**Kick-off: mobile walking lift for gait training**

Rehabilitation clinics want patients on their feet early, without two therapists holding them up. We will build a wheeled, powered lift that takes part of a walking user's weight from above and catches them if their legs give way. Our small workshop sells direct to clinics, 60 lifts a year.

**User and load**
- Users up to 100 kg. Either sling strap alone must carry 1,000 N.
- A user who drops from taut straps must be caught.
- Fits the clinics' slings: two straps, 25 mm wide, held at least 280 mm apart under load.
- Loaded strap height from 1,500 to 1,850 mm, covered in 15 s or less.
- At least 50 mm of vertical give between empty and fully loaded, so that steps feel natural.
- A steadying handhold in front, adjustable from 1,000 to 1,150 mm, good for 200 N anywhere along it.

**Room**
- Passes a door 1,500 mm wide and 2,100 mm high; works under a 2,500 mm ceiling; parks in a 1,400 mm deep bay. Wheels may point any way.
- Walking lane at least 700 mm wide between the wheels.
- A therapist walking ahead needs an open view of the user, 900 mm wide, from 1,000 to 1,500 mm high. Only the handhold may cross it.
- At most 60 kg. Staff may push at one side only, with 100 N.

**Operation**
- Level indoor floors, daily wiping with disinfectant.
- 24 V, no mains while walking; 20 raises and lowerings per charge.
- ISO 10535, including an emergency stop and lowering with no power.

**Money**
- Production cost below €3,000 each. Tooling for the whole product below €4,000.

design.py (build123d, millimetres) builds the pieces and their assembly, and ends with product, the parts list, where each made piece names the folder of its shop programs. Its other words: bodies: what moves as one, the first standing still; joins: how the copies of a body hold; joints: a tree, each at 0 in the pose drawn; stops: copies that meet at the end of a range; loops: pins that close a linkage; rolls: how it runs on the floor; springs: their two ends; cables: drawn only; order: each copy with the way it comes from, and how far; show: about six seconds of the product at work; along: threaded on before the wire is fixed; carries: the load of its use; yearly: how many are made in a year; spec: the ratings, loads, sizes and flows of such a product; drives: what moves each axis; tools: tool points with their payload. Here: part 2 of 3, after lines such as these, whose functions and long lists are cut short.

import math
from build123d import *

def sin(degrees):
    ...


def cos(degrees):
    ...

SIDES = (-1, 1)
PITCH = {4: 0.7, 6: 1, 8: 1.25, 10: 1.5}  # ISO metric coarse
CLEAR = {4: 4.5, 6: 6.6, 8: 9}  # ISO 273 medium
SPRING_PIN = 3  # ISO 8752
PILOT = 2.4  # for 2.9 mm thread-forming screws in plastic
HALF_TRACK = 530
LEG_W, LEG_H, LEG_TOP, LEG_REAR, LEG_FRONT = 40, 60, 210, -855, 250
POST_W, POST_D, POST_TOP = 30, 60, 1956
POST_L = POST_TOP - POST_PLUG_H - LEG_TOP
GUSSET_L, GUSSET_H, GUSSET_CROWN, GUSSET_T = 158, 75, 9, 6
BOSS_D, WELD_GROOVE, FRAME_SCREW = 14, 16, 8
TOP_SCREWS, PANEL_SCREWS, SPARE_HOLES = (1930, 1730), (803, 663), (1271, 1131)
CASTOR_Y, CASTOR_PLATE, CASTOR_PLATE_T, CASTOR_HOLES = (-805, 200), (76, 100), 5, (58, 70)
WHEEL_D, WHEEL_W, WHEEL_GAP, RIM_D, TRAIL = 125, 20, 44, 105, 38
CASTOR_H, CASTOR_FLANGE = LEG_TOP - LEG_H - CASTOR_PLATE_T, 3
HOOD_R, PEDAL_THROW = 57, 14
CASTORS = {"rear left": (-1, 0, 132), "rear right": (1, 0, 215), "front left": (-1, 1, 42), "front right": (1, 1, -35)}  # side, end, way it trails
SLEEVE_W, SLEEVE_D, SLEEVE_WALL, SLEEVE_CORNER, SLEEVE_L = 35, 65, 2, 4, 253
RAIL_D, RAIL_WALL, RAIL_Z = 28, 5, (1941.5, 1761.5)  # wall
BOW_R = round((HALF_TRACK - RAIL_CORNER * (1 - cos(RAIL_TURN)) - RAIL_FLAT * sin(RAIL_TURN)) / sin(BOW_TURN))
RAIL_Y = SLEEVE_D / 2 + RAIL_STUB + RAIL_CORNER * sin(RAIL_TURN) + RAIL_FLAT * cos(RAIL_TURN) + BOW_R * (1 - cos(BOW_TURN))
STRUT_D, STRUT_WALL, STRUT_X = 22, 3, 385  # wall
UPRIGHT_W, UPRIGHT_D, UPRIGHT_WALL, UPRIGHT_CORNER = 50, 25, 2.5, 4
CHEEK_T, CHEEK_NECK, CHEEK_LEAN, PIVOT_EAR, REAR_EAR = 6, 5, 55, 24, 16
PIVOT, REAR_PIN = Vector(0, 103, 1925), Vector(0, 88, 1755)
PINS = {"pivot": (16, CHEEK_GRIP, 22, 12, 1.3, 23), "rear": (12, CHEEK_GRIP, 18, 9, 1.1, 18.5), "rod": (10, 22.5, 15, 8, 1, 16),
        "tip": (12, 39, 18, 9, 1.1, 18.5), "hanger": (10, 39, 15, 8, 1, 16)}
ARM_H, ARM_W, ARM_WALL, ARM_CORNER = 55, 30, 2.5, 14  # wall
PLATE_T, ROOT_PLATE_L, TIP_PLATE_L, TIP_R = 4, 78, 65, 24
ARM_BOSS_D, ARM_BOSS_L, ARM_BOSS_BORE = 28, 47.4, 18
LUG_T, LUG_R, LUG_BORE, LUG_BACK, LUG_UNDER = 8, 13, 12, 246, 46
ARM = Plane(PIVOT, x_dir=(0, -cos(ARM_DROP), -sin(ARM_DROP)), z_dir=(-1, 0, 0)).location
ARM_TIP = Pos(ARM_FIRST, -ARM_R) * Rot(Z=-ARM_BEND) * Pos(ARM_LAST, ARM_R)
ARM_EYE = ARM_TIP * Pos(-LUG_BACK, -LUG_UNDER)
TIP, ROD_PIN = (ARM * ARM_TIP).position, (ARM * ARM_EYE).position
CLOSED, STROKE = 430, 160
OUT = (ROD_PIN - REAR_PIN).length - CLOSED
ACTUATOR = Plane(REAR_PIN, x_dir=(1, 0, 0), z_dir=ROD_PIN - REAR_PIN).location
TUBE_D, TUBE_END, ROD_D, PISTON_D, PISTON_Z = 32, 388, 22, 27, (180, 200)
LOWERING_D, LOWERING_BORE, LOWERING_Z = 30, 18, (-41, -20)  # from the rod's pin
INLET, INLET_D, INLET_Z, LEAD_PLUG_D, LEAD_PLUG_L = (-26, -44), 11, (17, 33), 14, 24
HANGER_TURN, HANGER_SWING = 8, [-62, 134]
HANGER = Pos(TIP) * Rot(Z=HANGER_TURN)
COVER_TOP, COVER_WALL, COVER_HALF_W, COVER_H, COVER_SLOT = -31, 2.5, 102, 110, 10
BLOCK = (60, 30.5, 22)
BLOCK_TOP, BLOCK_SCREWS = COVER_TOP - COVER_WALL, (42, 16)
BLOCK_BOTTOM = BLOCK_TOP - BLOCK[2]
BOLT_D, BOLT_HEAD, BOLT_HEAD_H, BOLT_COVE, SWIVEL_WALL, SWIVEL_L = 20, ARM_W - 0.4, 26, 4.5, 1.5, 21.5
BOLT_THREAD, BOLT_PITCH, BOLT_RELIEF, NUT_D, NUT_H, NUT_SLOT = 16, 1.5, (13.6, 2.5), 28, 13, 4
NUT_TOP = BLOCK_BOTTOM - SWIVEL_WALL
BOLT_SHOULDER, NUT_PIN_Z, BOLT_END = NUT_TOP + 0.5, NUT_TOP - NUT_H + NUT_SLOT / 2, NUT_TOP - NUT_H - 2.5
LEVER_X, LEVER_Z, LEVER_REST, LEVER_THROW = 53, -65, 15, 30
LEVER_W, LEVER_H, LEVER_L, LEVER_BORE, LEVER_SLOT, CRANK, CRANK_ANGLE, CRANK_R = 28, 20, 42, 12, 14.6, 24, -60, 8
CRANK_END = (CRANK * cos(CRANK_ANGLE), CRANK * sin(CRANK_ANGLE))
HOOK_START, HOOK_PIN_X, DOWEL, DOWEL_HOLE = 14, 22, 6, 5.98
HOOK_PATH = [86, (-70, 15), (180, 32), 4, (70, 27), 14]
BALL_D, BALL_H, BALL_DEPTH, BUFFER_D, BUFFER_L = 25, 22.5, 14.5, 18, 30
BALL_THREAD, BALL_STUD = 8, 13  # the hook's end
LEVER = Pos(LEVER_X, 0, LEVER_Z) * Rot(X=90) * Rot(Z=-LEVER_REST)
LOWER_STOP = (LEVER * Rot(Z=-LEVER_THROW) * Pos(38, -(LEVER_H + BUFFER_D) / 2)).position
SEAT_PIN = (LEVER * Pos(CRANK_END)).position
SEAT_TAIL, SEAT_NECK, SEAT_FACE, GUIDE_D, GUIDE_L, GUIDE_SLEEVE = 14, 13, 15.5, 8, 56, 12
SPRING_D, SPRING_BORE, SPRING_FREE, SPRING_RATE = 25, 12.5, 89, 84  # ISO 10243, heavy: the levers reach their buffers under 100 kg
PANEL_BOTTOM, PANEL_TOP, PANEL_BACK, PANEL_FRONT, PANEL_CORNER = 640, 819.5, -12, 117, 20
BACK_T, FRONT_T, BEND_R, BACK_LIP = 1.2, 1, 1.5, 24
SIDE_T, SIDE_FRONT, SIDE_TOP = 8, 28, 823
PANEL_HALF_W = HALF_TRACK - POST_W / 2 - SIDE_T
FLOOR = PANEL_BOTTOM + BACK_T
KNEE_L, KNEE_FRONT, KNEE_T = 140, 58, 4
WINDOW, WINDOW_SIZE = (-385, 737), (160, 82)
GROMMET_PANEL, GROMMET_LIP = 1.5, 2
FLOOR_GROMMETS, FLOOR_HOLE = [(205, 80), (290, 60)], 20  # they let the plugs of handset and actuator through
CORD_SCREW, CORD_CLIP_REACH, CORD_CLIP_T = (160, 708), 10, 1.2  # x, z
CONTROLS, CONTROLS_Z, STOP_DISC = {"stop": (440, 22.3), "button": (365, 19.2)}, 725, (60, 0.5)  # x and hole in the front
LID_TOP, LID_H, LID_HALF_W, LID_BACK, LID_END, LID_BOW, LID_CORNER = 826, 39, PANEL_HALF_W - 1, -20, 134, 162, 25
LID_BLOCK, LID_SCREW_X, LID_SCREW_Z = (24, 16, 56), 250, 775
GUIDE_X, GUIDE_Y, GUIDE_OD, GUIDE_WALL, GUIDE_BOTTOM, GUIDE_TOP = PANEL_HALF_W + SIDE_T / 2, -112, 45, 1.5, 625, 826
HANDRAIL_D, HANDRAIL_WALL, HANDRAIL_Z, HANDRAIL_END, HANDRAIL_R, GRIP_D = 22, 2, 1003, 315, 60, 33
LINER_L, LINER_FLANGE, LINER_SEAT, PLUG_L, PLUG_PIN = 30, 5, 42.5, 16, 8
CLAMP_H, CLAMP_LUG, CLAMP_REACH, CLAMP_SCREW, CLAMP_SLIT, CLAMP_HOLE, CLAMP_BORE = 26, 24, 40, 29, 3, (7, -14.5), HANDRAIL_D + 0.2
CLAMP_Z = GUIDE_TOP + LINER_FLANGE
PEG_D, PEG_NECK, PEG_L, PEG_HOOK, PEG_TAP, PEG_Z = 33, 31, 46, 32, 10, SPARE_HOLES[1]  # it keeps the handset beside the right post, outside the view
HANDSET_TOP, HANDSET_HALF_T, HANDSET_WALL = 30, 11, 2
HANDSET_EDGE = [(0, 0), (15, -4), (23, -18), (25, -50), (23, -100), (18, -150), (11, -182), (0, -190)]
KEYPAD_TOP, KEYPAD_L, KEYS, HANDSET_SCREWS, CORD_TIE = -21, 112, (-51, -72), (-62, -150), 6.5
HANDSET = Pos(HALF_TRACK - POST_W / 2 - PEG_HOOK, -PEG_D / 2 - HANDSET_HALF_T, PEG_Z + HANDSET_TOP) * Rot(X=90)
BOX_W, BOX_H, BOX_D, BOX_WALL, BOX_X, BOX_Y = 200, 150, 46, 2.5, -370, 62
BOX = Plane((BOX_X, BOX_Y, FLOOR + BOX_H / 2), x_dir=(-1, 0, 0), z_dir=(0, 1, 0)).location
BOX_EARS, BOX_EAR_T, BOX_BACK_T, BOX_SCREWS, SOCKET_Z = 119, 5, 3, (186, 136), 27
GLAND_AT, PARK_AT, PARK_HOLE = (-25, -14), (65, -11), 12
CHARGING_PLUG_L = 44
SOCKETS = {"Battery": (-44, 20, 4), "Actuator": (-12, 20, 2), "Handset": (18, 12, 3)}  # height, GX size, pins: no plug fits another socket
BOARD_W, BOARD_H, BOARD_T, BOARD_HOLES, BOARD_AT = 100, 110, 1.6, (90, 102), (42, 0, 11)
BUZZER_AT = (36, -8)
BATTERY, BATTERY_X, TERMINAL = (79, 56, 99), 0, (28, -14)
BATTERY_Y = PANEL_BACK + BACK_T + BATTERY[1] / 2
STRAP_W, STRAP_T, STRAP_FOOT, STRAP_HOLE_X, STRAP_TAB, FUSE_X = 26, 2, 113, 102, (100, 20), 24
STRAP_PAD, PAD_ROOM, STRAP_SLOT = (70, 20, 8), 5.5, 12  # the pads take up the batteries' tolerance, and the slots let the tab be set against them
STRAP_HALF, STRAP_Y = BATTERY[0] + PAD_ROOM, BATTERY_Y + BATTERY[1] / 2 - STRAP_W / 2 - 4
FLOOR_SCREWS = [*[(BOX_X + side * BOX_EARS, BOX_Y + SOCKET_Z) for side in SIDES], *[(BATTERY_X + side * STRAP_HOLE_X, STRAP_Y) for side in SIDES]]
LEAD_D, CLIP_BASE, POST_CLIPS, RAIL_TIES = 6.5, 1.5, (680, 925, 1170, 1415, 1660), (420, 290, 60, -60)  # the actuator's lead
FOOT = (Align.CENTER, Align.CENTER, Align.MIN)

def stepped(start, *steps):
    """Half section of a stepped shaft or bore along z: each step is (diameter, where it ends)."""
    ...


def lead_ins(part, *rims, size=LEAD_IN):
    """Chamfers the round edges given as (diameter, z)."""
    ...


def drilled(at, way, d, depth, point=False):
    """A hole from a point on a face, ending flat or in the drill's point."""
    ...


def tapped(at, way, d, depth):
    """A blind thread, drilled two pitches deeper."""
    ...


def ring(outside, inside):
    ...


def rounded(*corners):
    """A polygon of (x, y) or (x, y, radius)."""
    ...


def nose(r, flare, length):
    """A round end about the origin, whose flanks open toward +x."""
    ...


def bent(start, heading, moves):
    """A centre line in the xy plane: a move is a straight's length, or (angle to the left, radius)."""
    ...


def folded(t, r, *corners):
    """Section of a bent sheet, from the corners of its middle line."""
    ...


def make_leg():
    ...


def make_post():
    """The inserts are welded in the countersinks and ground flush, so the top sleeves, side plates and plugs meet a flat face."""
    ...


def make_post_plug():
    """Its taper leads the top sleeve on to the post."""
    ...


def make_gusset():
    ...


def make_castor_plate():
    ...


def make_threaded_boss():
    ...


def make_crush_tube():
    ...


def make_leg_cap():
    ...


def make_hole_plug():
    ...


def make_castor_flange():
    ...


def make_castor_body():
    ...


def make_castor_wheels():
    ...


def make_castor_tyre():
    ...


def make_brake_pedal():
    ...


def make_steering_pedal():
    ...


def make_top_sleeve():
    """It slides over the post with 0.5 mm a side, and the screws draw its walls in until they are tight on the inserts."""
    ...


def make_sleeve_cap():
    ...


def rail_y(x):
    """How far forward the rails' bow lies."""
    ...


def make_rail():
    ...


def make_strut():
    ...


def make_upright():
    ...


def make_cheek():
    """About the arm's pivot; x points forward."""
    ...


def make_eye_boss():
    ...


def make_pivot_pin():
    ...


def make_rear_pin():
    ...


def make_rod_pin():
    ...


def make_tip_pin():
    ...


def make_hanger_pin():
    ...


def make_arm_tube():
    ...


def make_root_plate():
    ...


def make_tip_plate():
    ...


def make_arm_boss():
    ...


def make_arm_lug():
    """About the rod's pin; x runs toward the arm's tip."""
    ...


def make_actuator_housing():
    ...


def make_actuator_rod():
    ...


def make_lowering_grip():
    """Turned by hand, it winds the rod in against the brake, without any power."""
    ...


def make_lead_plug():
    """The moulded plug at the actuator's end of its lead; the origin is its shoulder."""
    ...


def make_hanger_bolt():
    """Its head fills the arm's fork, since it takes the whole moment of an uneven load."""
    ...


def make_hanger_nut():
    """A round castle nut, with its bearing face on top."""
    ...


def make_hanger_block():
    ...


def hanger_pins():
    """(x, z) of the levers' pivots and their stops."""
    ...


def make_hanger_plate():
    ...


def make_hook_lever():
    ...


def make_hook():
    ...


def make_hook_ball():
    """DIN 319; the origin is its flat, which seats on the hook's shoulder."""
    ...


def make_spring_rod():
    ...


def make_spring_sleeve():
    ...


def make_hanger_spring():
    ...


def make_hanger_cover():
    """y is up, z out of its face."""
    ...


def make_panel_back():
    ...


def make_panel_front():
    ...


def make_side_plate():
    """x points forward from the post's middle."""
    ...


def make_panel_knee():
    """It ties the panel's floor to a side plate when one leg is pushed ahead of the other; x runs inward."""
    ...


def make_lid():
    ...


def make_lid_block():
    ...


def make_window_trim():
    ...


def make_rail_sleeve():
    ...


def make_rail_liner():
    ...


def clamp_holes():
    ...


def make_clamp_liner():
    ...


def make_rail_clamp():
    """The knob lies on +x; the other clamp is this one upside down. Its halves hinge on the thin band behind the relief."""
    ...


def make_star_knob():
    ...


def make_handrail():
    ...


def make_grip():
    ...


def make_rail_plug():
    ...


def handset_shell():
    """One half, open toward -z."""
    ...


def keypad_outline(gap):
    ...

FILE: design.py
def make_handset_front():
    with BuildPart() as front:
        add(handset_shell())
        extrude(Plane.XY.offset(HANDSET_HALF_T) * keypad_outline(0.3), 0.6, dir=(0, 0, -1), mode=Mode.SUBTRACT)
        with Locations((0, KEYPAD_TOP - KEYPAD_L + 14, HANDSET_HALF_T)):  # slot for the keypad's tail
            Box(12, 5, 8, mode=Mode.SUBTRACT)
        for y in HANDSET_SCREWS:
            drilled((0, y, 0), (0, 0, 1), PILOT, 8)
    return front.part


def make_handset_back():
    hook = CenterArc((0, 0), PEG_NECK / 2 + 2, -35, 205)
    with BuildPart() as back:
        add(handset_shell())
        with BuildSketch(Plane((0, -HANDSET_TOP, HANDSET_HALF_T + PEG_D / 2), x_dir=(0, 0, 1), z_dir=(-1, 0, 0))):  # hook over the peg
            SlotArc(hook, 4)
            add(rounded((-PEG_D / 2 - 1, 3), (-10, 16), (-PEG_D / 2 - 1, 19)))
        extrude(amount=9, both=True)
        for y in HANDSET_SCREWS:
            drilled((0, y, 0), (0, 0, 1), 3.3, HANDSET_HALF_T)
            drilled((0, y, 3), (0, 0, 1), 6.2, HANDSET_HALF_T)
    return back.part


def make_handset_peg():
    """From the post's face; the handset's hook snaps over its neck."""
    with BuildPart() as peg:
        revolve(stepped(0, (PEG_D, PEG_HOOK - 9.2), (PEG_NECK, PEG_HOOK + 9.2), (PEG_D, PEG_L)), Axis.Z)
        lead_ins(peg, (PEG_D, PEG_L), size=1)
        tapped((0, 0, 0), (0, 0, 1), FRAME_SCREW, PEG_TAP)
    return peg.part


def make_keypad():
    with BuildPart() as keypad:
        extrude(keypad_outline(0), 0.8, dir=(0, 0, 1))
    return keypad.part


def make_handset_key():
    with BuildPart() as key:
        Cylinder(6.5, 1.2, align=FOOT)
        fillet(key.edges().group_by(Axis.Z)[-1], 1)
    return key.part


# ---------------------------------------------------------------- electrics

def board_screws():
    return [(BOARD_AT[0] + sx * BOARD_HOLES[0] / 2, BOARD_AT[1] + sy * BOARD_HOLES[1] / 2) for sx in SIDES for sy in SIDES]


def make_control_box():
    with BuildPart() as box:
        with BuildSketch():
            RectangleRounded(BOX_W, BOX_H, 6)
        extrude(amount=BOX_D)
        with BuildSketch(Plane.XY.offset(BOX_WALL)):
            RectangleRounded(BOX_W - 2 * BOX_WALL, BOX_H - 2 * BOX_WALL, 4)
        extrude(amount=BOX_D, mode=Mode.SUBTRACT)
        with GridLocations(*BOX_SCREWS, 2, 2):
            Cylinder(5, BOX_D, align=FOOT)
        with Locations(board_screws()):
            Cylinder(3.5, BOARD_AT[2], align=FOOT)
        with BuildSketch(Plane.XZ.offset(BOX_H / 2)):
            with Locations((0, SOCKET_Z)):
                RectangleRounded(2 * BOX_EARS + 18, 28, 8)
                Rectangle(BOX_W - 12, 28, mode=Mode.SUBTRACT)
                with GridLocations(2 * BOX_EARS, 1, 2, 1):
                    Circle(CLEAR[6] / 2, mode=Mode.SUBTRACT)
        extrude(amount=-BOX_EAR_T)
        for spot in GridLocations(*BOX_SCREWS, 2, 2).local_locations:
            drilled(spot.position + (0, 0, BOX_D), (0, 0, -1), PILOT, 9)
        for x, y in board_screws():
            drilled((x, y, BOARD_AT[2]), (0, 0, -1), PILOT, 9)
        for at, d in ((GLAND_AT, 12.2), (PARK_AT, PARK_HOLE)):
            drilled((*at, 0), (0, 0, 1), d, BOX_WALL)
        drilled((*PARK_AT, GROMMET_PANEL), (0, 0, 1), 18, BOX_WALL)
        for y, size, _ in SOCKETS.values():
            drilled((-BOX_W / 2, y, SOCKET_Z), (1, 0, 0), size + 0.2, BOX_WALL)
    return box.part


def make_control_box_back():
    with BuildPart() as back:
        with BuildSketch():
            RectangleRounded(BOX_W, BOX_H, 6)
        extrude(amount=BOX_BACK_T)
        with GridLocations(*BOX_SCREWS, 2, 2):
            Hole(1.65)
        with Locations((BOARD_AT[0] + BUZZER_AT[0], BOARD_AT[1] + BUZZER_AT[1])):  # sound holes
            with HexLocations(3.5, 3, 3):
                Hole(2)
    return back.part


def make_control_board():
    with BuildPart() as board:
        with BuildSketch():
            Rectangle(BOARD_W, BOARD_H)
            with GridLocations(*BOARD_HOLES, 2, 2):
                Circle(1.6, mode=Mode.SUBTRACT)
        extrude(amount=BOARD_T)
    return board.part


def make_stop_body():
    with BuildPart() as body:
        revolve(stepped(-13, (22, 0), (29.5, 11)), Axis.Z)
        drilled((0, 0, 11), (0, 0, -1), 18.2, 11)
    return body.part


def make_stop_head():
    with BuildPart() as head:
        revolve(stepped(5, (18, 20), (40, 39)), Axis.Z)
        fillet(head.edges().group_by(Axis.Z)[-1], 9)
    return head.part


def make_stop_contacts():
    with BuildPart() as contacts:
        with Locations((0, 0, -19)):
            Box(29.5, 29.5, 6, align=FOOT)
        with Locations((0, 0, -47)):
            with GridLocations(10, 1, 2, 1):
                Box(9.7, 38, 28, align=FOOT)
    return contacts.part


def make_lowering_button():
    with BuildPart() as button:
        revolve(stepped(-30, (17, -16), (19, 0), (22, 2), (14.5, 5)), Axis.Z)
        lead_ins(button, (22, 2), size=0.8)
        with Locations([(side * 4.75, 0, -37) for side in SIDES]):
            Box(0.5, 2.8, 7, align=FOOT)
    return button.part


def make_gland():
    with BuildPart() as gland:
        revolve(stepped(-8, (12, 5.5), (16.8, 22)), Axis.Z)
        fillet(gland.edges().group_by(Axis.Z)[-1], 4)
        with BuildSketch():
            RegularPolygon(7.5, 6, major_radius=False)
        extrude(amount=3.5)
        Hole(2.25)
    return gland.part


def socket(name):
    """GX panel socket; its flange lies inside the wall."""
    _, size, pins = SOCKETS[name]
    with BuildPart() as shell:
        revolve(stepped(-0.45 * size, (size - 2, -2), (size + 3, 0), (size, 0.4 * size + 5)), Axis.Z)
        drilled((0, 0, 1), (0, 0, 1), size - 3, size)
        with PolarLocations(0.22 * size, pins, 180 / pins):
            Cylinder(0.05 * size, 8, align=FOOT)
    return shell.part


def plug(name):
    """GX plug, as it sits in its socket."""
    _, size, pins = SOCKETS[name]
    mouth = 0.4 * size + 5
    with BuildPart() as body:
        revolve(stepped(BOX_WALL + 2.5, (size + 3.5, mouth + 4), (size + 1, size + 18), (0.6 * size, size + 26)), Axis.Z)
        extrude(ring(size, size - 3.2), mouth, mode=Mode.SUBTRACT)
        revolve(stepped(1.2, (size - 3.2, mouth)), Axis.Z)
        with PolarLocations(0.22 * size, pins, 180 / pins):
            Cylinder(0.05 * size + 0.1, 9, align=FOOT, mode=Mode.SUBTRACT)
    return body.part


def make_charging_plug():
    with BuildPart() as body:
        revolve(stepped(-7, (9, 0), (20, 30), (9, CHARGING_PLUG_L)), Axis.Z)
        lead_ins(body, (20, 30), size=5)
    return body.part


def make_battery():
    with BuildPart() as battery:
        Box(*BATTERY, align=FOOT)
        fillet(battery.edges(), 2)
        with Locations([(side * TERMINAL[0], TERMINAL[1], BATTERY[2]) for side in SIDES]):
            Box(0.8, 4.8, 7, align=FOOT)
    return battery.part


def make_battery_strap():
    t, wall, top = STRAP_T, STRAP_HALF + STRAP_T / 2, BATTERY[2] + PAD_ROOM + STRAP_T / 2
    lip = BATTERY_Y + BATTERY[1] / 2 - STRAP_Y + t / 2
    with BuildPart() as strap:
        extrude(Plane.XZ * folded(t, t, (-STRAP_FOOT, t / 2), (-wall, t / 2), (-wall, top), (wall, top), (wall, t / 2), (STRAP_FOOT, t / 2)), STRAP_W / 2, both=True)
        extrude(Plane.YZ * folded(t, t, (0, top), (lip, top), (lip, top - STRAP_TAB[1])), STRAP_TAB[0] / 2, both=True)
        with BuildSketch():
            with GridLocations(2 * STRAP_HOLE_X, 1, 2, 1):
                SlotOverall(STRAP_SLOT, CLEAR[6], rotation=90)
        extrude(amount=t, mode=Mode.SUBTRACT)
    return strap.part


def make_battery_pad():
    with BuildPart() as pad:
        Box(*STRAP_PAD, align=FOOT)
    return pad.part


def make_fuse_holder():
    with BuildPart() as holder:
        with Locations((FUSE_X, 0, 0)):
            Box(26, 36, 13, align=FOOT)
        fillet(holder.edges().filter_by(Axis.Z), 3)
        extrude(nose(7, 0, 12), 2, dir=(0, 0, 1))
        Hole(CLEAR[6] / 2)
    return holder.part


# ---------------------------------------------------------------- standard parts

def button_screw(d, length):
    head, high = {4: (7.6, 2.2), 6: (10.5, 3.3), 8: (14, 4.4)}[d]
    with BuildPart() as screw:  # ISO 7380
        with BuildSketch(Plane.XZ):
            with BuildLine():
                Polyline((0.35 * d, high), (0, high), (0, -length), (d / 2, -length), (d / 2, 0), (head / 2, 0), (head / 2, 0.15 * high))
                RadiusArc((head / 2, 0.15 * high), (0.35 * d, high), -0.6 * head)
            make_face()
        revolve(axis=Axis.Z)
        with BuildSketch(Plane.XY.offset(high)):
            RegularPolygon(0.3 * d, 6, major_radius=False)
        extrude(amount=-0.6 * high, mode=Mode.SUBTRACT)
    return screw.part


def tapping_screw(length):
    with BuildPart() as screw:
        revolve(Plane.XZ * rounded((0, 2.4), (0, -length), (0.3, -length), (1.45, 2.3 - length), (1.45, 0), (2.75, 0), (2.75, 2.4, 1.2)), Axis.Z)
    return screw.part


def nut(d, flats, high):
    with BuildPart() as hexagon:
        with BuildSketch():
            RegularPolygon(flats / 2, 6, major_radius=False)
            Circle(d / 2, mode=Mode.SUBTRACT)
        extrude(amount=high)
    return hexagon.part


def lock_nut(d):
    flats, high, collar, overall = {4: (7, 3.7, 6.6, 5), 6: (10, 5.2, 9.4, 7)}[d]
    with BuildPart() as locking:  # ISO 10511
        add(nut(d, flats, high))
        extrude(ring(collar, d), overall)
        fillet(locking.edges().group_by(Axis.Z)[-1].sort_by(SortBy.RADIUS)[-1], 0.8)
    return locking.part


def sleeve(bore, outside, length):
    """A washer, a wrapped bush or a buffer."""
    with BuildPart() as tube:
        extrude(ring(outside, bore), length)
    return tube.part


def dowel(d, length):
    with BuildPart() as rod:
        Cylinder(d / 2, length, align=FOOT)
        lead_ins(rod, (d, 0), (d, length), size=d / 10)
    return rod.part


def spring_pin(length):
    with BuildPart() as tube:  # ISO 8752, as it sits in its hole
        Cylinder(SPRING_PIN / 2, length, align=FOOT)
        lead_ins(tube, (SPRING_PIN, 0), (SPRING_PIN, length), size=0.3)
        Hole(SPRING_PIN / 2 - 0.6)
        Box(0.36, SPRING_PIN, length, align=(Align.CENTER, Align.MAX, Align.MIN), mode=Mode.SUBTRACT)
    return tube.part


def flanged_bush(bore, length, wall=1, flange=8):
    with BuildPart() as bush:
        revolve(stepped(wall - length, (bore + 2 * wall, 0), (bore + flange, wall)), Axis.Z)
        Hole(bore / 2)
    return bush.part


def clip(kind):
    groove, t, outside = PINS[kind][3:]
    with BuildPart() as washer:  # DIN 6799
        with BuildSketch():
            add(ring(outside, groove))
            Rectangle(outside, 0.82 * groove, align=(Align.MIN, Align.CENTER), mode=Mode.SUBTRACT)
        extrude(amount=t)
    return washer.part


def grommet(hole, bore, flange):
    """Its inner lip is a cone, so it is pushed in straight from one side."""
    with BuildPart() as rubber:
        revolve(stepped(-GROMMET_PANEL - GROMMET_LIP, (hole + 2, -GROMMET_PANEL), (hole, 0), (flange, GROMMET_LIP)), Axis.Z)
        lead_ins(rubber, (hole + 2, -GROMMET_PANEL - GROMMET_LIP), size=1.5)
        Hole(bore / 2)
    return rubber.part


def make_cable_clip():
    """It sticks to a flat face; the lead runs along its y."""
    with BuildPart() as holder:
        Box(16, 16, CLIP_BASE, align=FOOT)
        with BuildSketch(Plane.XZ):
            with Locations((0, CLIP_BASE + LEAD_D / 2)):
                add(ring(LEAD_D + 2.4, LEAD_D + 0.2))
                Rectangle(0.7 * LEAD_D, LEAD_D, align=(Align.CENTER, Align.MIN), mode=Mode.SUBTRACT)
        extrude(amount=5, both=True)
    return holder.part


def make_cord_clip():
    """A P-clip, about its screw; the cord runs along its y."""
    t, loop = CORD_CLIP_T, (-CORD_CLIP_REACH, CORD_CLIP_T + 2)
    with BuildPart() as band:
        with BuildSketch(Plane.XZ):
            add(rounded((loop[0], 0), (5, 0), (5, 2 * t), (loop[0], 2 * t)))
            with Locations(loop):
                Circle(2 + t)
                Circle(2, mode=Mode.SUBTRACT)
        extrude(amount=5, both=True)
        Hole(2.2)
    return band.part


def make_rail_tie():
    """Closed round the lower rail and the lead, which lies toward +x."""
    rail, cable, apart = RAIL_D / 2 + 0.02, LEAD_D / 2 + 0.2, (RAIL_D + LEAD_D) / 2
    lean = math.degrees(math.acos((rail - cable) / apart))
    with BuildPart() as tie:
        for grow, mode in ((1.2, Mode.ADD), (0, Mode.SUBTRACT)):
            with BuildSketch():
                with BuildLine():
                    big, small = CenterArc((0, 0), rail + grow, lean, 360 - 2 * lean), CenterArc((apart, 0), cable + grow, -lean, 2 * lean)
                    Line(big @ 1, small @ 0)
                    Line(small @ 1, big @ 0)
                make_face()
            extrude(amount=1.8, both=True, mode=mode)
        with Locations((apart + cable + 0.5, 0, 0)):
            Box(4.6, 6.4, 6.2, align=(Align.MIN, Align.CENTER, Align.CENTER))
    return tie.part


def cable_tie(cable):
    """Closed round a cable behind a wall, with its tail cut off."""
    with BuildPart() as tie:
        extrude(ring(cable + 2, cable), 1.25, both=True)
        with Locations((cable / 2, 0, 0)):
            Box(3.6, 5, 4.7, align=(Align.MIN, Align.CENTER, Align.CENTER))
        with Locations((cable / 2 + 1, 0, 0)):
            Box(2.6, 2, 3.1, align=(Align.MIN, Align.CENTER, Align.CENTER), mode=Mode.SUBTRACT)
    return tie.part


# ---------------------------------------------------------------- places

def facing(at, way, x_dir=None):
    return Plane(at, x_dir=x_dir, z_dir=way).location


def flat_at(x, y, z):
    """A plate that stands fore and aft, with its x forward and its thickness toward +x."""
    return facing((x, y, z), (1, 0, 0), (0, 1, 0))


def pinned(kind, middle):
    """A pin about the middle of its grip, along that place's z, and its clip."""
    grip = PINS[kind][1]
    return middle * Pos(Z=-grip / 2), middle * Pos(Z=grip / 2 + 0.05)


def on_rail(x):
    """On the lower rail's axis, with z along it toward the left and x forward."""
    turn = math.degrees(math.asin(x / BOW_R))
    return facing((x, rail_y(x), RAIL_Z[1]), (-cos(turn), sin(turn), 0), (sin(turn), cos(turn), 0))


CASTOR_FEET = [Pos(side * HALF_TRACK, CASTOR_Y[end], 0) for side, end, _ in CASTORS.values()]
SWIVELS = [foot * Rot(Z=way) for foot, (_, _, way) in zip(CASTOR_FEET, CASTORS.values())]
AXLES = [swivel * Pos(TRAIL, 0, WHEEL_D / 2) * Rot(X=90) for swivel in SWIVELS]
CASTOR_SCREWS = [foot * Pos(sx * CASTOR_HOLES[0] / 2, sy * CASTOR_HOLES[1] / 2) for foot in CASTOR_FEET for sx in SIDES for sy in SIDES]
ROD = ACTUATOR * Pos(Z=OUT)
LEAD_PLUG = ACTUATOR * Pos(*INLET, INLET_Z[0])
LEAD_CLIPS = [facing((200, PANEL_FRONT - FRONT_T, 704), (0, -1, 0), (0, 0, -1)), *[facing((HALF_TRACK, POST_D / 2, z), (0, 1, 0), (-1, 0, 0)) for z in POST_CLIPS]]
CORD_CLIP = facing((CORD_SCREW[0], PANEL_BACK + BACK_T, CORD_SCREW[1]), (0, 1, 0), (0, 0, 1))
CORD_HOLE, LEAD_HOLE = (Vector(*at, FLOOR) for at in FLOOR_GROMMETS)
BUTTON, DISC = (facing((CONTROLS[name][0], PANEL_FRONT, CONTROLS_Z), (0, 1, 0), (-1, 0, 0)) for name in ("button", "stop"))
STOP = DISC * Pos(Z=STOP_DISC[1])
HALVES = [HANGER, HANGER * Rot(Z=180)]
LEVERS = [half * LEVER for half in HALVES]
SEATS = [half * facing(SEAT_PIN, (-1, 0, 0), (0, 1, 0)) for half in HALVES]
HOOK_LINE = bent((HOOK_START, 0), 0, HOOK_PATH)
CLAMPS = [Pos(side * GUIDE_X, GUIDE_Y, CLAMP_Z + CLAMP_H / 2) * Rot(Y=90 + 90 * side) for side in SIDES]
KNOBS = [clamp * facing((CLAMP_LUG / 2, CLAMP_SCREW, 0), (1, 0, 0)) for clamp in CLAMPS]
FACE = {name: BOX * facing((*at, 0), (0, 0, -1), (1, 0, 0)) for name, at in dict(gland=GLAND_AT, park=PARK_AT).items()}
PORTS = {name: BOX * facing((BOX_WALL - BOX_W / 2, y, SOCKET_Z), (-1, 0, 0)) for name, (y, *_) in SOCKETS.items()}
BATTERIES = [Pos(BATTERY_X + side * BATTERY[0] / 2, BATTERY_Y, FLOOR) for side in SIDES]
PADS = [*[facing((side * BATTERY[0] / 2, 0, BATTERY[2] + PAD_ROOM), (0, 0, -1), (1, 0, 0)) for side in SIDES],
        *[facing((side * STRAP_HALF, 0, BATTERY[2] / 2), (-side, 0, 0), (0, 0, 1)) for side in SIDES]]
FUSE = Pos(*FLOOR_SCREWS[3], FLOOR + STRAP_T)
BOARD = BOX * Pos(BOARD_AT)
PEG = facing((HALF_TRACK - POST_W / 2, 0, PEG_Z), (-1, 0, 0))
PEG_SCREW = PEG * Pos(Z=-POST_W) * Rot(X=180)
PIVOT_PIN_AT, REAR_PIN_AT = pinned("pivot", facing(PIVOT, (-1, 0, 0))), pinned("rear", facing(REAR_PIN, (-1, 0, 0)))
ROD_PIN_AT, TIP_PIN_AT = pinned("rod", facing(ROD_PIN, (-1, 0, 0))), pinned("tip", facing(TIP, (-1, 0, 0)))
HANGER_PINS_AT = [pinned("hanger", HANGER * facing((x, 0, z), (0, 1, 0))) for x, z in hanger_pins()]

if __name__ == "__main__":
    def copies(piece, places):
        return [place * piece for place in places]

    assembly = Compound(children=[
        *copies(make_leg(), [facing((s * HALF_TRACK, LEG_REAR, LEG_TOP - LEG_H / 2), (0, 1, 0), (1, 0, 0)) for s in SIDES]),  # Leg
        Pos(-HALF_TRACK, 0, LEG_TOP) * make_post(),  # Left post-1
        Pos(HALF_TRACK, 0, LEG_TOP) * make_post(),  # Right post-1
        *copies(make_post_plug(), [Pos(s * HALF_TRACK, 0, LEG_TOP + POST_L) for s in SIDES]),  # Post plug
        *copies(make_gusset(), [flat_at(s * HALF_TRACK - GUSSET_T / 2, POST_D / 2, LEG_TOP) for s in SIDES]),  # Gusset
        *copies(make_castor_plate(), [foot * Pos(Z=CASTOR_H) for foot in CASTOR_FEET]),  # Castor plate
        *copies(make_threaded_boss(), [flat_at(s * HALF_TRACK - POST_W / 2, 0, z) for s in SIDES for z in TOP_SCREWS]),  # Threaded boss
        *copies(make_crush_tube(), [flat_at(s * HALF_TRACK - POST_W / 2, 0, z) for s in SIDES for z in PANEL_SCREWS + SPARE_HOLES]),  # Crush tube
        *copies(make_leg_cap(), [facing((s * HALF_TRACK, y, LEG_TOP - LEG_H / 2), (0, way, 0), (way, 0, 0)) for s in SIDES for y, way in ((LEG_REAR, -1), (LEG_FRONT, 1))]),  # Leg cap
        *copies(make_hole_plug(), [facing((POST_W / 2 - HALF_TRACK, 0, z), (1, 0, 0)) for z in SPARE_HOLES]),  # Inner plug
        facing((HALF_TRACK - POST_W / 2, 0, SPARE_HOLES[0]), (-1, 0, 0)) * make_hole_plug(),  # Dark plug-1
        *copies(make_hole_plug(), [facing((s * (HALF_TRACK + POST_W / 2), 0, z), (s, 0, 0)) for s in SIDES for z in SPARE_HOLES][:3]),  # Outer plug
        *copies(make_castor_flange(), CASTOR_FEET),  # Castor flange
        *copies(make_castor_body(), SWIVELS),  # Castor body
        *copies(make_castor_wheels(), AXLES),  # Castor wheels
        *copies(make_castor_tyre(), [axle * Pos(Z=s * (WHEEL_GAP + WHEEL_W) / 2) for axle in AXLES for s in SIDES]),  # Castor tyre
        *copies(make_brake_pedal(), [axle * Rot(Z=-PEDAL_THROW) for axle in AXLES]),  # Brake pedal
        *copies(make_steering_pedal(), AXLES),  # Steering pedal
        *copies(button_screw(6, 16), [spot * Pos(Z=CASTOR_H + CASTOR_PLATE_T) for spot in CASTOR_SCREWS] + [Pos(x, y, PANEL_BOTTOM) * Rot(X=180) for x, y in FLOOR_SCREWS]),  # Screw M6x16
        *copies(lock_nut(6), [spot * Pos(Z=CASTOR_H - CASTOR_FLANGE) * Rot(X=180) for spot in CASTOR_SCREWS] + [Pos(*at, FLOOR + t) for at, t in zip(FLOOR_SCREWS, (BOX_EAR_T, BOX_EAR_T, STRAP_T, STRAP_T + 2))]),  # Lock nut M6
        *copies(make_top_sleeve(), [Pos(s * HALF_TRACK, 0, POST_TOP) for s in SIDES]),  # Top sleeve
        *copies(make_sleeve_cap(), [Pos(s * HALF_TRACK, 0, POST_TOP) for s in SIDES]),  # Sleeve cap
        Pos(Z=RAIL_Z[0]) * make_rail(),  # Upper rail-1
        Pos(Z=RAIL_Z[1]) * make_rail(),  # Lower rail-1
        *copies(make_strut(), [Pos(s * STRUT_X, rail_y(STRUT_X), sum(RAIL_Z) / 2) * Rot(Z=-s * math.degrees(math.asin(STRUT_X / BOW_R))) for s in SIDES]),  # Strut
        Pos(0, RAIL_Y - 0.07, sum(RAIL_Z) / 2) * make_upright(),  # Upright-1
        *copies(make_cheek(), [flat_at(x, PIVOT.Y, PIVOT.Z) for x in (-UPRIGHT_W / 2 - CHEEK_T, UPRIGHT_W / 2)]),  # Cheek
        *copies(make_eye_boss(), [facing(REAR_PIN + (s * UPRIGHT_W / 2, 0, 0), (-s, 0, 0)) for s in SIDES]),  # Eye boss
        *copies(button_screw(8, 12), [facing((s * HALF_TRACK + way * SLEEVE_W / 2, 0, z), (way, 0, 0)) for s in SIDES for way in SIDES for z in TOP_SCREWS]),  # Sleeve screw, thread lock
        PIVOT_PIN_AT[0] * make_pivot_pin(),  # Pivot pin-1
        PIVOT_PIN_AT[1] * clip("pivot"),  # Clip 12-1
        REAR_PIN_AT[0] * make_rear_pin(),  # Rear pin-1
        TIP_PIN_AT[0] * make_tip_pin(),  # Tip pin-1
        *copies(clip("rear"), [REAR_PIN_AT[1], TIP_PIN_AT[1]]),  # Clip 9
        ROD_PIN_AT[0] * make_rod_pin(),  # Rod pin-1
        *copies(make_hanger_pin(), [place for place, _ in HANGER_PINS_AT]),  # Hanger pin
        *copies(clip("hanger"), [place for _, place in (*HANGER_PINS_AT, ROD_PIN_AT)]),  # Clip 8
        ARM * make_arm_tube(),  # Arm tube-1
        *copies(make_root_plate(), [ARM * Pos(Z=z) for z in (-ARM_W / 2 - PLATE_T, ARM_W / 2)]),  # Root plate
        *copies(make_tip_plate(), [ARM * ARM_TIP * Pos(Z=z) * Rot(Z=180) for z in (-ARM_W / 2 - PLATE_T, ARM_W / 2)]),  # Tip plate
        ARM * Pos(Z=-ARM_BOSS_L / 2) * make_arm_boss(),  # Arm boss-1
        ARM * ARM_EYE * Pos(Z=-LUG_T / 2) * make_arm_lug(),  # Arm lug-1
        *copies(flanged_bush(16, 17), [ARM * facing((0, 0, s * ARM_BOSS_L / 2), (0, 0, s)) for s in SIDES]),  # Pivot bush
        ARM * ARM_EYE * Pos(Z=-LUG_T / 2) * sleeve(10, LUG_BORE, LUG_T),  # Lug bush-1
        ACTUATOR * make_actuator_housing(),  # Actuator housing-1
        ROD * make_actuator_rod(),  # Actuator rod-1
        ROD * make_lowering_grip(),  # Lowering grip-1
        LEAD_PLUG * make_lead_plug(),  # Lead plug-1
        *copies(make_cable_clip(), LEAD_CLIPS),  # Cable clip
        *copies(make_rail_tie(), [on_rail(x) for x in RAIL_TIES]),  # Cable tie
        Pos(TIP) * make_hanger_bolt(),  # Hanger bolt-1
        Pos(TIP) * Pos(Z=NUT_TOP) * make_hanger_nut(),  # Hanger nut-1
        Pos(TIP) * facing((-12, 0, NUT_PIN_Z), (1, 0, 0)) * spring_pin(24),  # Nut pin-1
        HANGER * Pos(Z=BLOCK_BOTTOM) * make_hanger_block(),  # Hanger block-1
        HANGER * Pos(Z=BLOCK_BOTTOM) * Rot(X=180) * flanged_bush(BOLT_D, SWIVEL_L, SWIVEL_WALL, 10),  # Swivel bush-1
        *copies(make_hanger_plate(), [half * Pos(Y=-BLOCK[1] / 2) * Rot(X=90) for half in HALVES]),  # Hanger plate
        *copies(make_hook_lever(), LEVERS),  # Hook lever
        *copies(flanged_bush(10, 9), [lever * facing((0, 0, s * LEVER_W / 2), (0, 0, s)) for lever in LEVERS for s in SIDES]),  # Lever bush
        *copies(make_hook(), LEVERS),  # Hook
        *copies(spring_pin(24), [lever * Pos(HOOK_PIN_X, 0, -12) for lever in LEVERS]),  # Hook pin

        *copies(make_hook_ball(), [lever * facing(HOOK_LINE @ 1, HOOK_LINE % 1) * Pos(Z=-BALL_STUD) for lever in LEVERS]),  # Hook ball
        *copies(dowel(DOWEL, LEVER_W), [lever * Pos(*CRANK_END, -LEVER_W / 2) for lever in LEVERS]),  # Seat dowel
        *copies(sleeve(PINS["hanger"][0], BUFFER_D, BUFFER_L), [half * facing(LOWER_STOP, (0, 1, 0)) * Pos(Z=-BUFFER_L / 2) for half in HALVES]),  # Buffer
        SEATS[0] * make_spring_sleeve(),  # Spring sleeve-1
        SEATS[1] * make_spring_rod(),  # Spring rod-1
        SEATS[0] * Pos(Z=SEAT_FACE) * make_hanger_spring(),  # Hanger spring-1
        *copies(make_hanger_cover(), [half * Rot(X=90) for half in HALVES]),  # Hanger cover
        *copies(button_screw(4, 10), [half * Pos(s * BLOCK_SCREWS[0] / 2, -BLOCK_SCREWS[1] / 2, COVER_TOP) for half in HALVES for s in SIDES]),  # Cover screw, thread lock
        Pos(Z=PANEL_BOTTOM) * make_panel_back(),  # Panel back-1
        Pos(Z=FLOOR) * make_panel_front(),  # Panel front-1
        *copies(make_side_plate(), [flat_at(s * GUIDE_X - SIDE_T / 2, 0, PANEL_BOTTOM) for s in SIDES]),  # Side plate
        *copies(make_panel_knee(), [Pos(s * PANEL_HALF_W, 0, FLOOR + KNEE_T / 2) * Rot(Y=90 + 90 * s) * Pos(Z=-KNEE_T / 2) for s in SIDES]),  # Panel knee
        *copies(sleeve(8.4, 16, 1.6), [facing((s * (HALF_TRACK + POST_W / 2), 0, z), (s, 0, 0)) for s in SIDES for z in PANEL_SCREWS] + [PEG_SCREW]),  # Washer M8
        *copies(button_screw(8, 40), [facing((s * (HALF_TRACK + POST_W / 2 + 1.6), 0, z), (s, 0, 0)) for s in SIDES for z in PANEL_SCREWS] + [PEG_SCREW * Pos(Z=1.6)]),  # Panel screw, thread lock
        Pos(Z=LID_TOP - LID_H) * make_lid(),  # Lid-1
        *copies(make_lid_block(), [Pos(s * LID_SCREW_X, PANEL_FRONT - FRONT_T - LID_BLOCK[1] / 2, PANEL_TOP - LID_BLOCK[2]) for s in SIDES]),  # Lid block
        Pos(WINDOW[0], PANEL_BACK + BACK_T / 2, WINDOW[1]) * Rot(X=90) * make_window_trim(),  # Window trim-1
        FACE["park"] * grommet(PARK_HOLE, 8, 16),  # Grommet-1
        *copies(grommet(FLOOR_HOLE, 15, 25), [Pos(CORD_HOLE), Pos(LEAD_HOLE)]),  # Cord grommet
        CORD_CLIP * make_cord_clip(),  # Cord clip-1
        CORD_CLIP * Pos(Z=-BACK_T) * Rot(X=180) * button_screw(4, 12),  # Clip screw-1
        CORD_CLIP * Pos(Z=2 * CORD_CLIP_T) * sleeve(4.3, 9, 0.8),  # Washer M4-1
        CORD_CLIP * Pos(Z=2 * CORD_CLIP_T + 0.8) * lock_nut(4),  # Lock nut M4-1
        *copies(make_rail_sleeve(), [Pos(s * GUIDE_X, GUIDE_Y, GUIDE_BOTTOM) * Rot(Z=90 + 90 * s) for s in SIDES]),  # Rail sleeve
        *copies(make_rail_liner(), [Pos(s * GUIDE_X, GUIDE_Y, GUIDE_BOTTOM) * Rot(X=180) for s in SIDES]),  # Rail liner
        *copies(make_clamp_liner(), [Pos(s * GUIDE_X, GUIDE_Y, GUIDE_TOP) for s in SIDES]),  # Clamp liner
        *copies(spring_pin(10), [facing((s * (GUIDE_X - GUIDE_OD / 2), GUIDE_Y, z), (s, 0, 0)) for s in SIDES for z in (GUIDE_BOTTOM + LINER_L / 2, GUIDE_TOP - LINER_L / 2)]),  # Liner pin
        *copies(make_rail_clamp(), CLAMPS),  # Rail clamp
        *copies(button_screw(4, 35), [Pos(s * GUIDE_X + x, GUIDE_Y + y, CLAMP_Z + CLAMP_H) for s in SIDES for x, y in clamp_holes()]),  # Clamp screw
        *copies(make_star_knob(), KNOBS),  # Star knob
        Pos(0, GUIDE_Y, HANDRAIL_Z) * Rot(X=90) * make_handrail(),  # Handrail-1
        Pos(0, GUIDE_Y, HANDRAIL_Z) * Rot(X=90) * make_grip(),  # Grip-1
        *copies(make_rail_plug(), [Pos(s * GUIDE_X, GUIDE_Y, HANDRAIL_END) for s in SIDES]),  # Rail plug
        *copies(spring_pin(20), [facing((s * GUIDE_X, GUIDE_Y - 10, HANDRAIL_END + PLUG_PIN), (0, 1, 0)) for s in SIDES]),  # Plug pin
        PEG * make_handset_peg(),  # Handset peg-1
        HANDSET * make_handset_front(),  # Handset front-1
        HANDSET * Rot(Y=180) * make_handset_back(),  # Handset back-1
        HANDSET * Pos(Z=HANDSET_HALF_T - 0.6) * make_keypad(),  # Keypad-1
        *copies(make_handset_key(), [HANDSET * Pos(0, y, HANDSET_HALF_T + 0.2) for y in KEYS]),  # Handset key
        HANDSET * facing((0, HANDSET_EDGE[-1][1] + CORD_TIE, 0), (0, 1, 0), (0, 0, 1)) * cable_tie(4),  # Cord tie-1
        BOX * make_control_box(),  # Control box-1
        BOX * Pos(Z=BOX_D) * make_control_box_back(),  # Control box back-1
        BOARD * make_control_board(),  # Control board-1
        *copies(tapping_screw(9.5), [
            *[HANDSET * Pos(0, y, -3) * Rot(X=180) for y in HANDSET_SCREWS],
            *[BOX * Pos(sx * BOX_SCREWS[0] / 2, sy * BOX_SCREWS[1] / 2, BOX_D + BOX_BACK_T) for sx in SIDES for sy in SIDES],
            *[facing((s * LID_SCREW_X, PANEL_FRONT, LID_SCREW_Z), (0, 1, 0)) for s in SIDES]]),  # Tapping screw
        *copies(tapping_screw(9.5), [BOX * Pos(x, y, BOARD_AT[2] + BOARD_T) for x, y in board_screws()]),  # Board screw
        DISC * sleeve(CONTROLS["stop"][1], *STOP_DISC),  # Emergency stop disc-1
        STOP * make_stop_body(),  # Emergency stop body-1
        STOP * make_stop_head(),  # Emergency stop head-1
        DISC * Pos(Z=-FRONT_T - 6) * sleeve(22, 29, 6),  # Emergency stop nut-1
        STOP * make_stop_contacts(),  # Emergency stop contacts-1
        BUTTON * make_lowering_button(),  # Lowering button-1
        BUTTON * Pos(Z=-FRONT_T - 3) * nut(19, 22, 3),  # Button nut-1
        FACE["gland"] * make_gland(),  # Cable gland-1
        FACE["gland"] * Pos(Z=-BOX_WALL - 4) * nut(12, 15, 4),  # Gland nut-1
        FACE["park"] * Pos(Z=GROMMET_LIP) * make_charging_plug(),  # Charging plug-1
        PORTS["Battery"] * socket("Battery"),  # Battery socket-1
        PORTS["Actuator"] * socket("Actuator"),  # Actuator socket-1
        PORTS["Handset"] * socket("Handset"),  # Handset socket-1
        *copies(nut(20, 23, 2), [PORTS[name] * Pos(Z=BOX_WALL) for name in ("Battery", "Actuator")]),  # Power socket nut
        PORTS["Handset"] * Pos(Z=BOX_WALL) * nut(12, 14, 2),  # Panel nut-1
        PORTS["Battery"] * plug("Battery"),  # Battery plug-1
        PORTS["Actuator"] * plug("Actuator"),  # Actuator plug-1
        PORTS["Handset"] * plug("Handset"),  # Handset plug-1
        *copies(make_battery(), BATTERIES),  # Battery
        *copies(make_battery_pad(), [Pos(BATTERY_X, STRAP_Y, FLOOR) * pad for pad in PADS]),  # Battery pad
        Pos(BATTERY_X, STRAP_Y, FLOOR) * make_battery_strap(),  # Battery strap-1
        FUSE * make_fuse_holder(),  # Fuse holder-1
    ])


# ---------------------------------------------------------------- the product

def named(piece, *numbers):
    """The first so many copies of a piece, or those from one number to another."""
    first, last = numbers if len(numbers) == 2 else (1, *numbers)
    return [f"{piece}-{n}" for n in range(first, last + 1)]


def first(*pieces):
    return [f"{piece}-1" for piece in pieces]


def xyz(point):
    return [round(v, 3) + 0.0 for v in Vector(point)]


def spot(place, *at):
    return xyz((place * Pos(*at)).position)


def way(place, *direction):
    return xyz((place * Pos(*direction)).position - place.position)


def made(piece, material, finish, folder=None, **more):
    return {piece: {"folder": folder or piece.lower().replace(" ", "_"), "material": material, "finish": finish, **more}}


def bought(piece, name, material=None, finish=None, grams=None, **more):
    return {piece: {"bought": name, **{k: v for k, v in dict(material=material, finish=finish, grams=grams).items() if v}, **more}}


def thread(male, d, start, end, pitch=None):
    return {"male": male, "d": d, "pitch": pitch or PITCH[d], "from": xyz(start), "to": xyz(end)}


def axial(male, d, pitch, start, end):
    return thread(male, d, (0, 0, start), (0, 0, end), pitch)


def hinge(name, on, moves, place, limits=None, **more):
    """About the z axis of a place."""
    return {"name": name, "type": "hinge", "on": on, "moves": moves, "at": xyz(place.position), "axis": way(place, 0, 0, 1), **({"range": limits} if limits else {}), **more}


def slide(name, on, moves, place, limits, **more):
    return {**hinge(name, on, moves, place, limits, **more), "type": "slide"}


def put(pieces, direction=(0, 0, 1), travel=40, **more):
    return {"put": [pieces] if isinstance(pieces, str) else pieces, "from": xyz(direction), "travel": travel, **more}


def led(piece, *moves):
    return {"put": [piece], "path": [xyz(move) for move in moves]}


def tied(piece):
    return {"put": [piece], "in_place": "tied"}


def group(name, *steps):
    return {"group": name, "steps": list(steps)}


def lead(d, finish, *runs):
    """A cable through runs of (body, place, stations); a station is a point and a direction in that place."""
    return {"d": d, "finish": finish, "through": [[body, spot(place, *at), way(place, *heading)] for body, place, stations in runs for at, heading in stations]}


def lift_at(stroke):
    """The arm's angle when the rod has run out so far from its place."""
    a, b = (REAR_PIN - PIVOT).length, (ROD_PIN - PIVOT).length
    opening = lambda length: math.degrees(math.acos((a * a + b * b - length * length) / (2 * a * b)))
    return round(opening(CLOSED + OUT + stroke) - opening(CLOSED + OUT), 2)


def carried(stroke, dip, turn):
    """The hanger stays plumb as the arm rises, and the user's weight draws both hooks down against the spring."""
    return {"stroke": stroke, "hanger swing": -lift_at(stroke), "hanger swivel": turn - HANGER_TURN, "hook 1": dip, "hook 2": dip}


HERE, X, Y, Z = Location(), Vector(1, 0, 0), Vector(0, 1, 0), Vector(0, 0, 1)
ALONG = Vector(way(ACTUATOR, *Z))
HOOK_X, HOOK_Y = Vector(way(HANGER, *X)), Vector(way(HANGER, *Y))
STROKE_RANGE = LOWEST, HIGHEST = [round(-OUT, 2), round(STROKE - OUT, 2)]
RAIL_TRAVEL = [CLAMP_Z + CLAMP_H + 2.2 - HANDRAIL_Z + HANDRAIL_R, GUIDE_BOTTOM - LINER_FLANGE - HANDRAIL_END]
STEEL, S355, STAINLESS, ALUMINIUM, ACETAL, NYLON = "mild steel S235", "structural steel S355", "stainless steel 304", "aluminium 6061-T6", "acetal (POM)", "PA12"
PAINT, WHITE, BLACK, ZINC, POLISHED = "#f3efdf paint", "#f5f2e6 plastic", "black plastic", "zinc steel", "polished stainless steel"
CASTOR, KEYPAD = "twin-wheel castor 125, plate 74 x 90, total and direction lock, 125 kg", "self-adhesive membrane keypad, two keys, 24 V 50 mA"
LIFT_ACTUATOR = ("patient-lift linear actuator 24 V, 6000 N at 7 mm/s and 6.5 A, 9000 N at 9.3 A, stroke 160, closed 430, IPX4, greased for life, "
                 "with brake, safety nut, push-only rod, end switches, mechanical end stops and manual lowering")
STOP_SWITCH = "emergency stop button 22 mm, 40 mm head, twist release, 2 NC, 24 V DC 10 A"
BUSH = dict(material="mild steel strip with sintered bronze and PTFE lining", finish="tin-plated steel")
LOCKED = ", thread lock"

PIECES = {}
for entry in (
    *[made(piece, STEEL, PAINT) for piece in ("Leg", "Gusset", "Castor plate", "Crush tube", "Top sleeve", "Sleeve cap", "Eye boss", "Arm boss", "Panel knee", "Rail sleeve")],
    *[made(piece, S355, PAINT) for piece in ("Strut", "Upright", "Cheek", "Arm tube", "Arm lug", "Root plate", "Tip plate")],
    *[made(piece, S355, PAINT, folder) for piece, folder in (("Left post", "post"), ("Right post", "post"), ("Upper rail", "rail"), ("Lower rail", "rail"))],
    *[made(piece, "steel DC01", PAINT) for piece in ("Panel back", "Panel front")],
    made("Threaded boss", STEEL, PAINT, threads=[axial(False, FRAME_SCREW, None, 0, POST_W)]),
    made("Side plate", STEEL, PAINT, threads=[thread(False, FRAME_SCREW, (0, z - PANEL_BOTTOM, 0), (0, z - PANEL_BOTTOM, SIDE_T)) for z in PANEL_SCREWS]),
    *[made(piece, NYLON, "#b9b6ac plastic") for piece in ("Leg cap", "Post plug")],
    *[made(piece, "stainless steel 420", "stainless steel") for piece in ("Pivot pin", "Rear pin", "Rod pin", "Tip pin", "Hanger pin")],
    made("Hanger bolt", "alloy steel 42CrMo4", ZINC, threads=[axial(True, BOLT_THREAD, BOLT_PITCH, BOLT_END, BOLT_SHOULDER - BOLT_RELIEF[1])]),
    made("Hanger nut", "steel C45", ZINC, threads=[axial(False, BOLT_THREAD, BOLT_PITCH, -NUT_H, 0)]),
    *[made(piece, ACETAL, BLACK) for piece in ("Rail liner", "Clamp liner", "Rail plug")],
    *[made(piece, NYLON, WHITE) for piece in ("Hanger cover", "Handset front", "Handset back")],
    made("Control box", NYLON, "#c9c8c2 plastic"), made("Control box back", "ABS", "#c9c8c2 plastic"),
    *[made(piece, STEEL, ZINC) for piece in ("Hanger block", "Hanger plate", "Battery strap")],
    *[made(piece, "free-cutting steel 11SMnPb30", ZINC) for piece in ("Spring sleeve", "Spring rod")],
    made("Hook lever", "aluminium 7075-T6", "black anodised aluminium"),
    made("Hook", "alloy steel 42CrMo4", "black paint"),
    made("Lid", "ABS", WHITE), made("Lid block", "ABS", WHITE),
    made("Rail clamp", ALUMINIUM, "black anodised aluminium", threads=[thread(False, 8, (-CLAMP_SLIT / 2, CLAMP_SCREW, 0), (-CLAMP_LUG / 2, CLAMP_SCREW, 0))]),
    made("Handrail", STAINLESS, POLISHED),
    made("Handset peg", ALUMINIUM, "black anodised aluminium", threads=[axial(False, FRAME_SCREW, None, 0, PEG_TAP)]),
    made("Control board", "FR4", "green paint"),
    *[bought(piece, "rubber dome plug for a 9 mm hole", "rubber", f"{colour} rubber", 0.9) for piece, colour in (("Inner plug", "#f5f2e6"), ("Outer plug", "#f5f2e6"), ("Dark plug", "black"))],
    bought("Castor flange", CASTOR, "zinc steel", ZINC, 240), bought("Castor body", CASTOR, "PA6", "#d9d6cc plastic", 330),
    bought("Castor wheels", CASTOR, "PA6", "#dedbd0 plastic", 300), bought("Castor tyre", CASTOR, "TPU", "#6f6e6a rubber", 75),
    bought("Brake pedal", CASTOR, "PA6", "#c8261c plastic", 12), bought("Steering pedal", CASTOR, "PA6", "#1f9468 plastic", 12),
    *[bought(piece, name, finish=ZINC if name[:3] in ("ISO", "DIN") else None) for piece, name in {
        "Screw M6x16": "ISO7380 M6x16", "Lock nut M6": "ISO7040 M6", "Sleeve screw" + LOCKED: "ISO7380 M8x12", "Panel screw" + LOCKED: "ISO7380 M8x40", "Washer M8": "ISO7089 M8",
        "Clip 12": "DIN6799 12", "Clip 9": "DIN6799 9", "Clip 8": "DIN6799 8", "Cover screw" + LOCKED: "ISO7380 M4x10", "Clamp screw": "ISO7380 M4x35",
        "Clip screw": "ISO7380 M4x12", "Washer M4": "ISO7089 M4", "Lock nut M4": "ISO10511 M4",
        "Tapping screw": "TAPPING 2.9x9.5", "Board screw": "TAPPING 2.9x9.5", "Cable gland": "GLAND M12"}.items()],
    bought("Pivot bush", "flanged composite bush 16 x 18 x 17, flange 24", grams=8.3, **BUSH), bought("Lug bush", "wrapped composite bush 10 x 12 x 8", grams=2.1, **BUSH),
    bought("Swivel bush", "flanged composite bush 20 x 23 x 21.5, flange 30", grams=19.6, **BUSH), bought("Lever bush", "flanged composite bush 10 x 12 x 9, flange 18", grams=3.3, **BUSH),
    *[bought(piece, f"slotted spring pin ISO 8752 3 x {length}, heavy duty, 6.32 kN", "spring steel", "oiled spring steel", round(0.034 * length, 2), flexible=True)
      for piece, length in (("Hook pin", 24), ("Nut pin", 24), ("Liner pin", 10), ("Plug pin", 20))],
    bought("Seat dowel", "hardened dowel pin 6 m6 x 28, steel, ISO 8734", "hardened steel, 60 HRC", "ground steel", 6.2),
    bought("Hanger spring", f"die spring ISO 10243, heavy, {SPRING_D} x {SPRING_BORE}, free length {SPRING_FREE}, {SPRING_RATE} N/mm, 26.7 mm of travel", "spring steel", "red paint", 130),
    bought("Buffer", "polyurethane spring tube 18 x 10 x 30, 90 Shore A", "TPU", "#b5651d rubber", 6),
    bought("Battery pad", "self-adhesive foam strip 70 x 20 x 8", "foam", "black rubber", 1.8),
    bought("Actuator housing", LIFT_ACTUATOR, "PA6-GF30", WHITE, 1950), bought("Actuator rod", LIFT_ACTUATOR, STAINLESS, POLISHED, 520),
    bought("Lowering grip", LIFT_ACTUATOR, "PA6-GF30", "#5a1c18 plastic", 12),
    bought("Lead plug", "keyed, sealed snap-in plug of the actuator's lead, 2 contacts, 24 V 10 A", "PVC", "#e6e2d2 plastic", 8),
    bought("Cable clip", "self-adhesive nylon cable clip 16 x 16, for a 6.5 mm cable", "pa66", "natural white nylon", 0.6),
    bought("Cord clip", "nylon P-clip 4 mm, 10 wide, M4, black", "pa6", BLACK, 0.55, flexible=True),
    *[bought(piece, f"cable tie {size}, nylon, {newtons} N", "pa66", "natural white nylon", grams, flexible=True)
      for piece, size, newtons, grams in (("Cable tie", "3.6 x 140", 180, 0.7), ("Cord tie", "2.5 x 100", 80, 0.3))],
    bought("Hook ball", "ball knob 25 mm, M8, red", "phenolic", "#d3261c plastic", 10, threads=[axial(False, BALL_THREAD, None, 0, BALL_DEPTH)]),
    bought("Window trim", "PVC edge trim for 1 to 1.5 mm sheet", "PVC", "#d8d3c0 plastic", 4, flexible=True),
    *[bought(piece, f"push-in cable grommet, {hole} mm hole, {bore} mm bore, {GROMMET_PANEL} mm panel", "rubber", "black rubber", grams, flexible=True)
      for piece, hole, bore, grams in (("Grommet", 12, 8, 0.7), ("Cord grommet", 20, 15, 1.5))],
    bought("Star knob", "star knob 40, M8x25 stud, DIN 6336", "pa6, glass-filled", BLACK, 32, threads=[axial(True, 8, None, 0, -25)]),
    bought("Grip", "foam grip tube 22 x 33", "foam", "black rubber", 110),
    bought("Keypad", KEYPAD, "PET", "#cf2a22 plastic", 4), bought("Handset key", KEYPAD, "PET", "white plastic", 0.2),
    bought("Emergency stop body", STOP_SWITCH, "pa6", BLACK, 14, threads=[axial(True, 22, 1.5, -13, -0.5)]), bought("Emergency stop head", STOP_SWITCH, "pa6", "red plastic", 14),
    bought("Emergency stop nut", STOP_SWITCH, "pa6", "grey plastic", 4, threads=[axial(False, 22, 1.5, 0, 6)]), bought("Emergency stop contacts", STOP_SWITCH, "pa6", "grey plastic", 28),
    bought("Emergency stop disc", "yellow backing disc 60 mm for a 22 mm emergency stop", "PVC", "#f2c500 plastic", 1.7),
    bought("Lowering button", "sealed raised push button for a 19 mm hole, 1 NO, 24 V 5 A", STAINLESS, "stainless steel", 25, threads=[axial(True, 19, 1, 0, -16)]),
    bought("Button nut", "panel nut M19 x 1", "brass, nickel plated", "nickel", 4.2, threads=[axial(False, 19, 1, 0, 3)]),
    bought("Gland nut", "lock nut M12 x 1.5", "pa6", "grey plastic", 0.5, threads=[axial(False, 12, 1.5, 0, 4)]),
    bought("Panel nut", "panel nut M12 x 1", "brass, nickel plated", "nickel", 1, threads=[axial(False, 12, 1, 0, 2)]),
    bought("Charging plug", "charging plug 30 V 1 A, two poles, shrouded", "PVC", "#e6e2d2 plastic", 14),
    bought("Power socket nut", "panel nut M20 x 1", "brass, nickel plated", "nickel", 2.4, threads=[axial(False, 20, 1, 0, 2)]),
    *[bought(f"{name} socket", f"keyed round panel socket M{size}, {pins} pins, {10 if size == 20 else 5} A", "zinc alloy, nickel plated", "nickel", 19 if size == 20 else 6,
             threads=[axial(True, size, 1, 0, 0.4 * size + 5)]) for name, (_, size, pins) in SOCKETS.items()],
    *[bought(f"{name} plug", f"keyed round cable plug M{size}, {pins} contacts, {10 if size == 20 else 5} A", "zinc alloy, nickel plated", "nickel", 40 if size == 20 else 13,
             threads=[axial(False, size, 1, 5, 0.4 * size + 5)]) for name, (_, size, pins) in SOCKETS.items()],
    bought("Battery", "sealed lead-acid battery 12 V 2.9 Ah", "ABS", "dark grey plastic", 1180),
    bought("Fuse holder", "blade fuse holder with 10 A fuse", "pa6", BLACK, 18),
):
    PIECES |= entry

BODIES = {
    "frame": first("Panel back"),
    "arm": [*first("Arm tube", "Arm boss", "Arm lug", "Lug bush", "Tip pin"), "Clip 9-2", *[c for p in ("Root plate", "Tip plate", "Pivot bush") for c in named(p, 2)]],
    "actuator": first("Actuator housing", "Lead plug"),
    "rod": [*first("Actuator rod", "Rod pin"), "Clip 8-7"],
    "lowering grip": first("Lowering grip"),
    "bolt": first("Hanger bolt", "Hanger nut", "Nut pin"),
    "hanger": [*first("Hanger block", "Swivel bush"), *[c for p in ("Hanger plate", "Hanger cover", "Buffer") for c in named(p, 2)], *named("Cover screw" + LOCKED, 4), *named("Hanger pin", 6), *named("Clip 8", 6)],
    **{f"hook {n}": [*[f"{p}-{n}" for p in ("Hook lever", "Hook", "Hook pin", "Hook ball", "Seat dowel")], *named("Lever bush", 2 * n - 1, 2 * n)] for n in (1, 2)},
    "spring sleeve": first("Spring sleeve"),
    "spring rod": first("Spring rod"),
    "handrail": [*first("Handrail", "Grip"), *named("Rail plug", 2), *named("Plug pin", 2)],
    "stop head": first("Emergency stop head"),
}
JOINTS = [
    hinge("lift", "frame", "arm", facing(PIVOT, -X), [lift_at(s) for s in STROKE_RANGE]),
    hinge("actuator swing", "frame", "actuator", facing(REAR_PIN, -X)),
    slide("stroke", "actuator", "rod", ROD * Pos(Z=PISTON_Z[1]), STROKE_RANGE),
    hinge("manual lowering", "rod", "lowering grip", ROD * Pos(Z=CLOSED + sum(LOWERING_Z) / 2)),
    hinge("hanger swing", "arm", "bolt", facing(TIP, -X), HANGER_SWING),
    hinge("hanger swivel", "bolt", "hanger", HANGER * Pos(Z=BLOCK_BOTTOM)),
    *[hinge(f"hook {n}", "hanger", f"hook {n}", lever * Rot(X=180), [0, LEVER_THROW], holds_by="load", after={f"hook {3 - n}": 0}) for n, lever in enumerate(LEVERS, 1)],
    hinge("spring swing", "hook 1", "spring sleeve", SEATS[0] * Rot(Y=90)),
    slide("spring guide", "spring sleeve", "spring rod", SEATS[1] * Pos(Z=SEAT_FACE + GUIDE_L), None),
    slide("handrail", "frame", "handrail", Pos(GUIDE_X, GUIDE_Y, CLAMP_Z), RAIL_TRAVEL, holds_by=["Rail clamp-2", "Handrail-1"]),
    slide("stop button", "frame", "stop head", STOP * facing((0, 0, 39), -Z), [0, 5]),
]
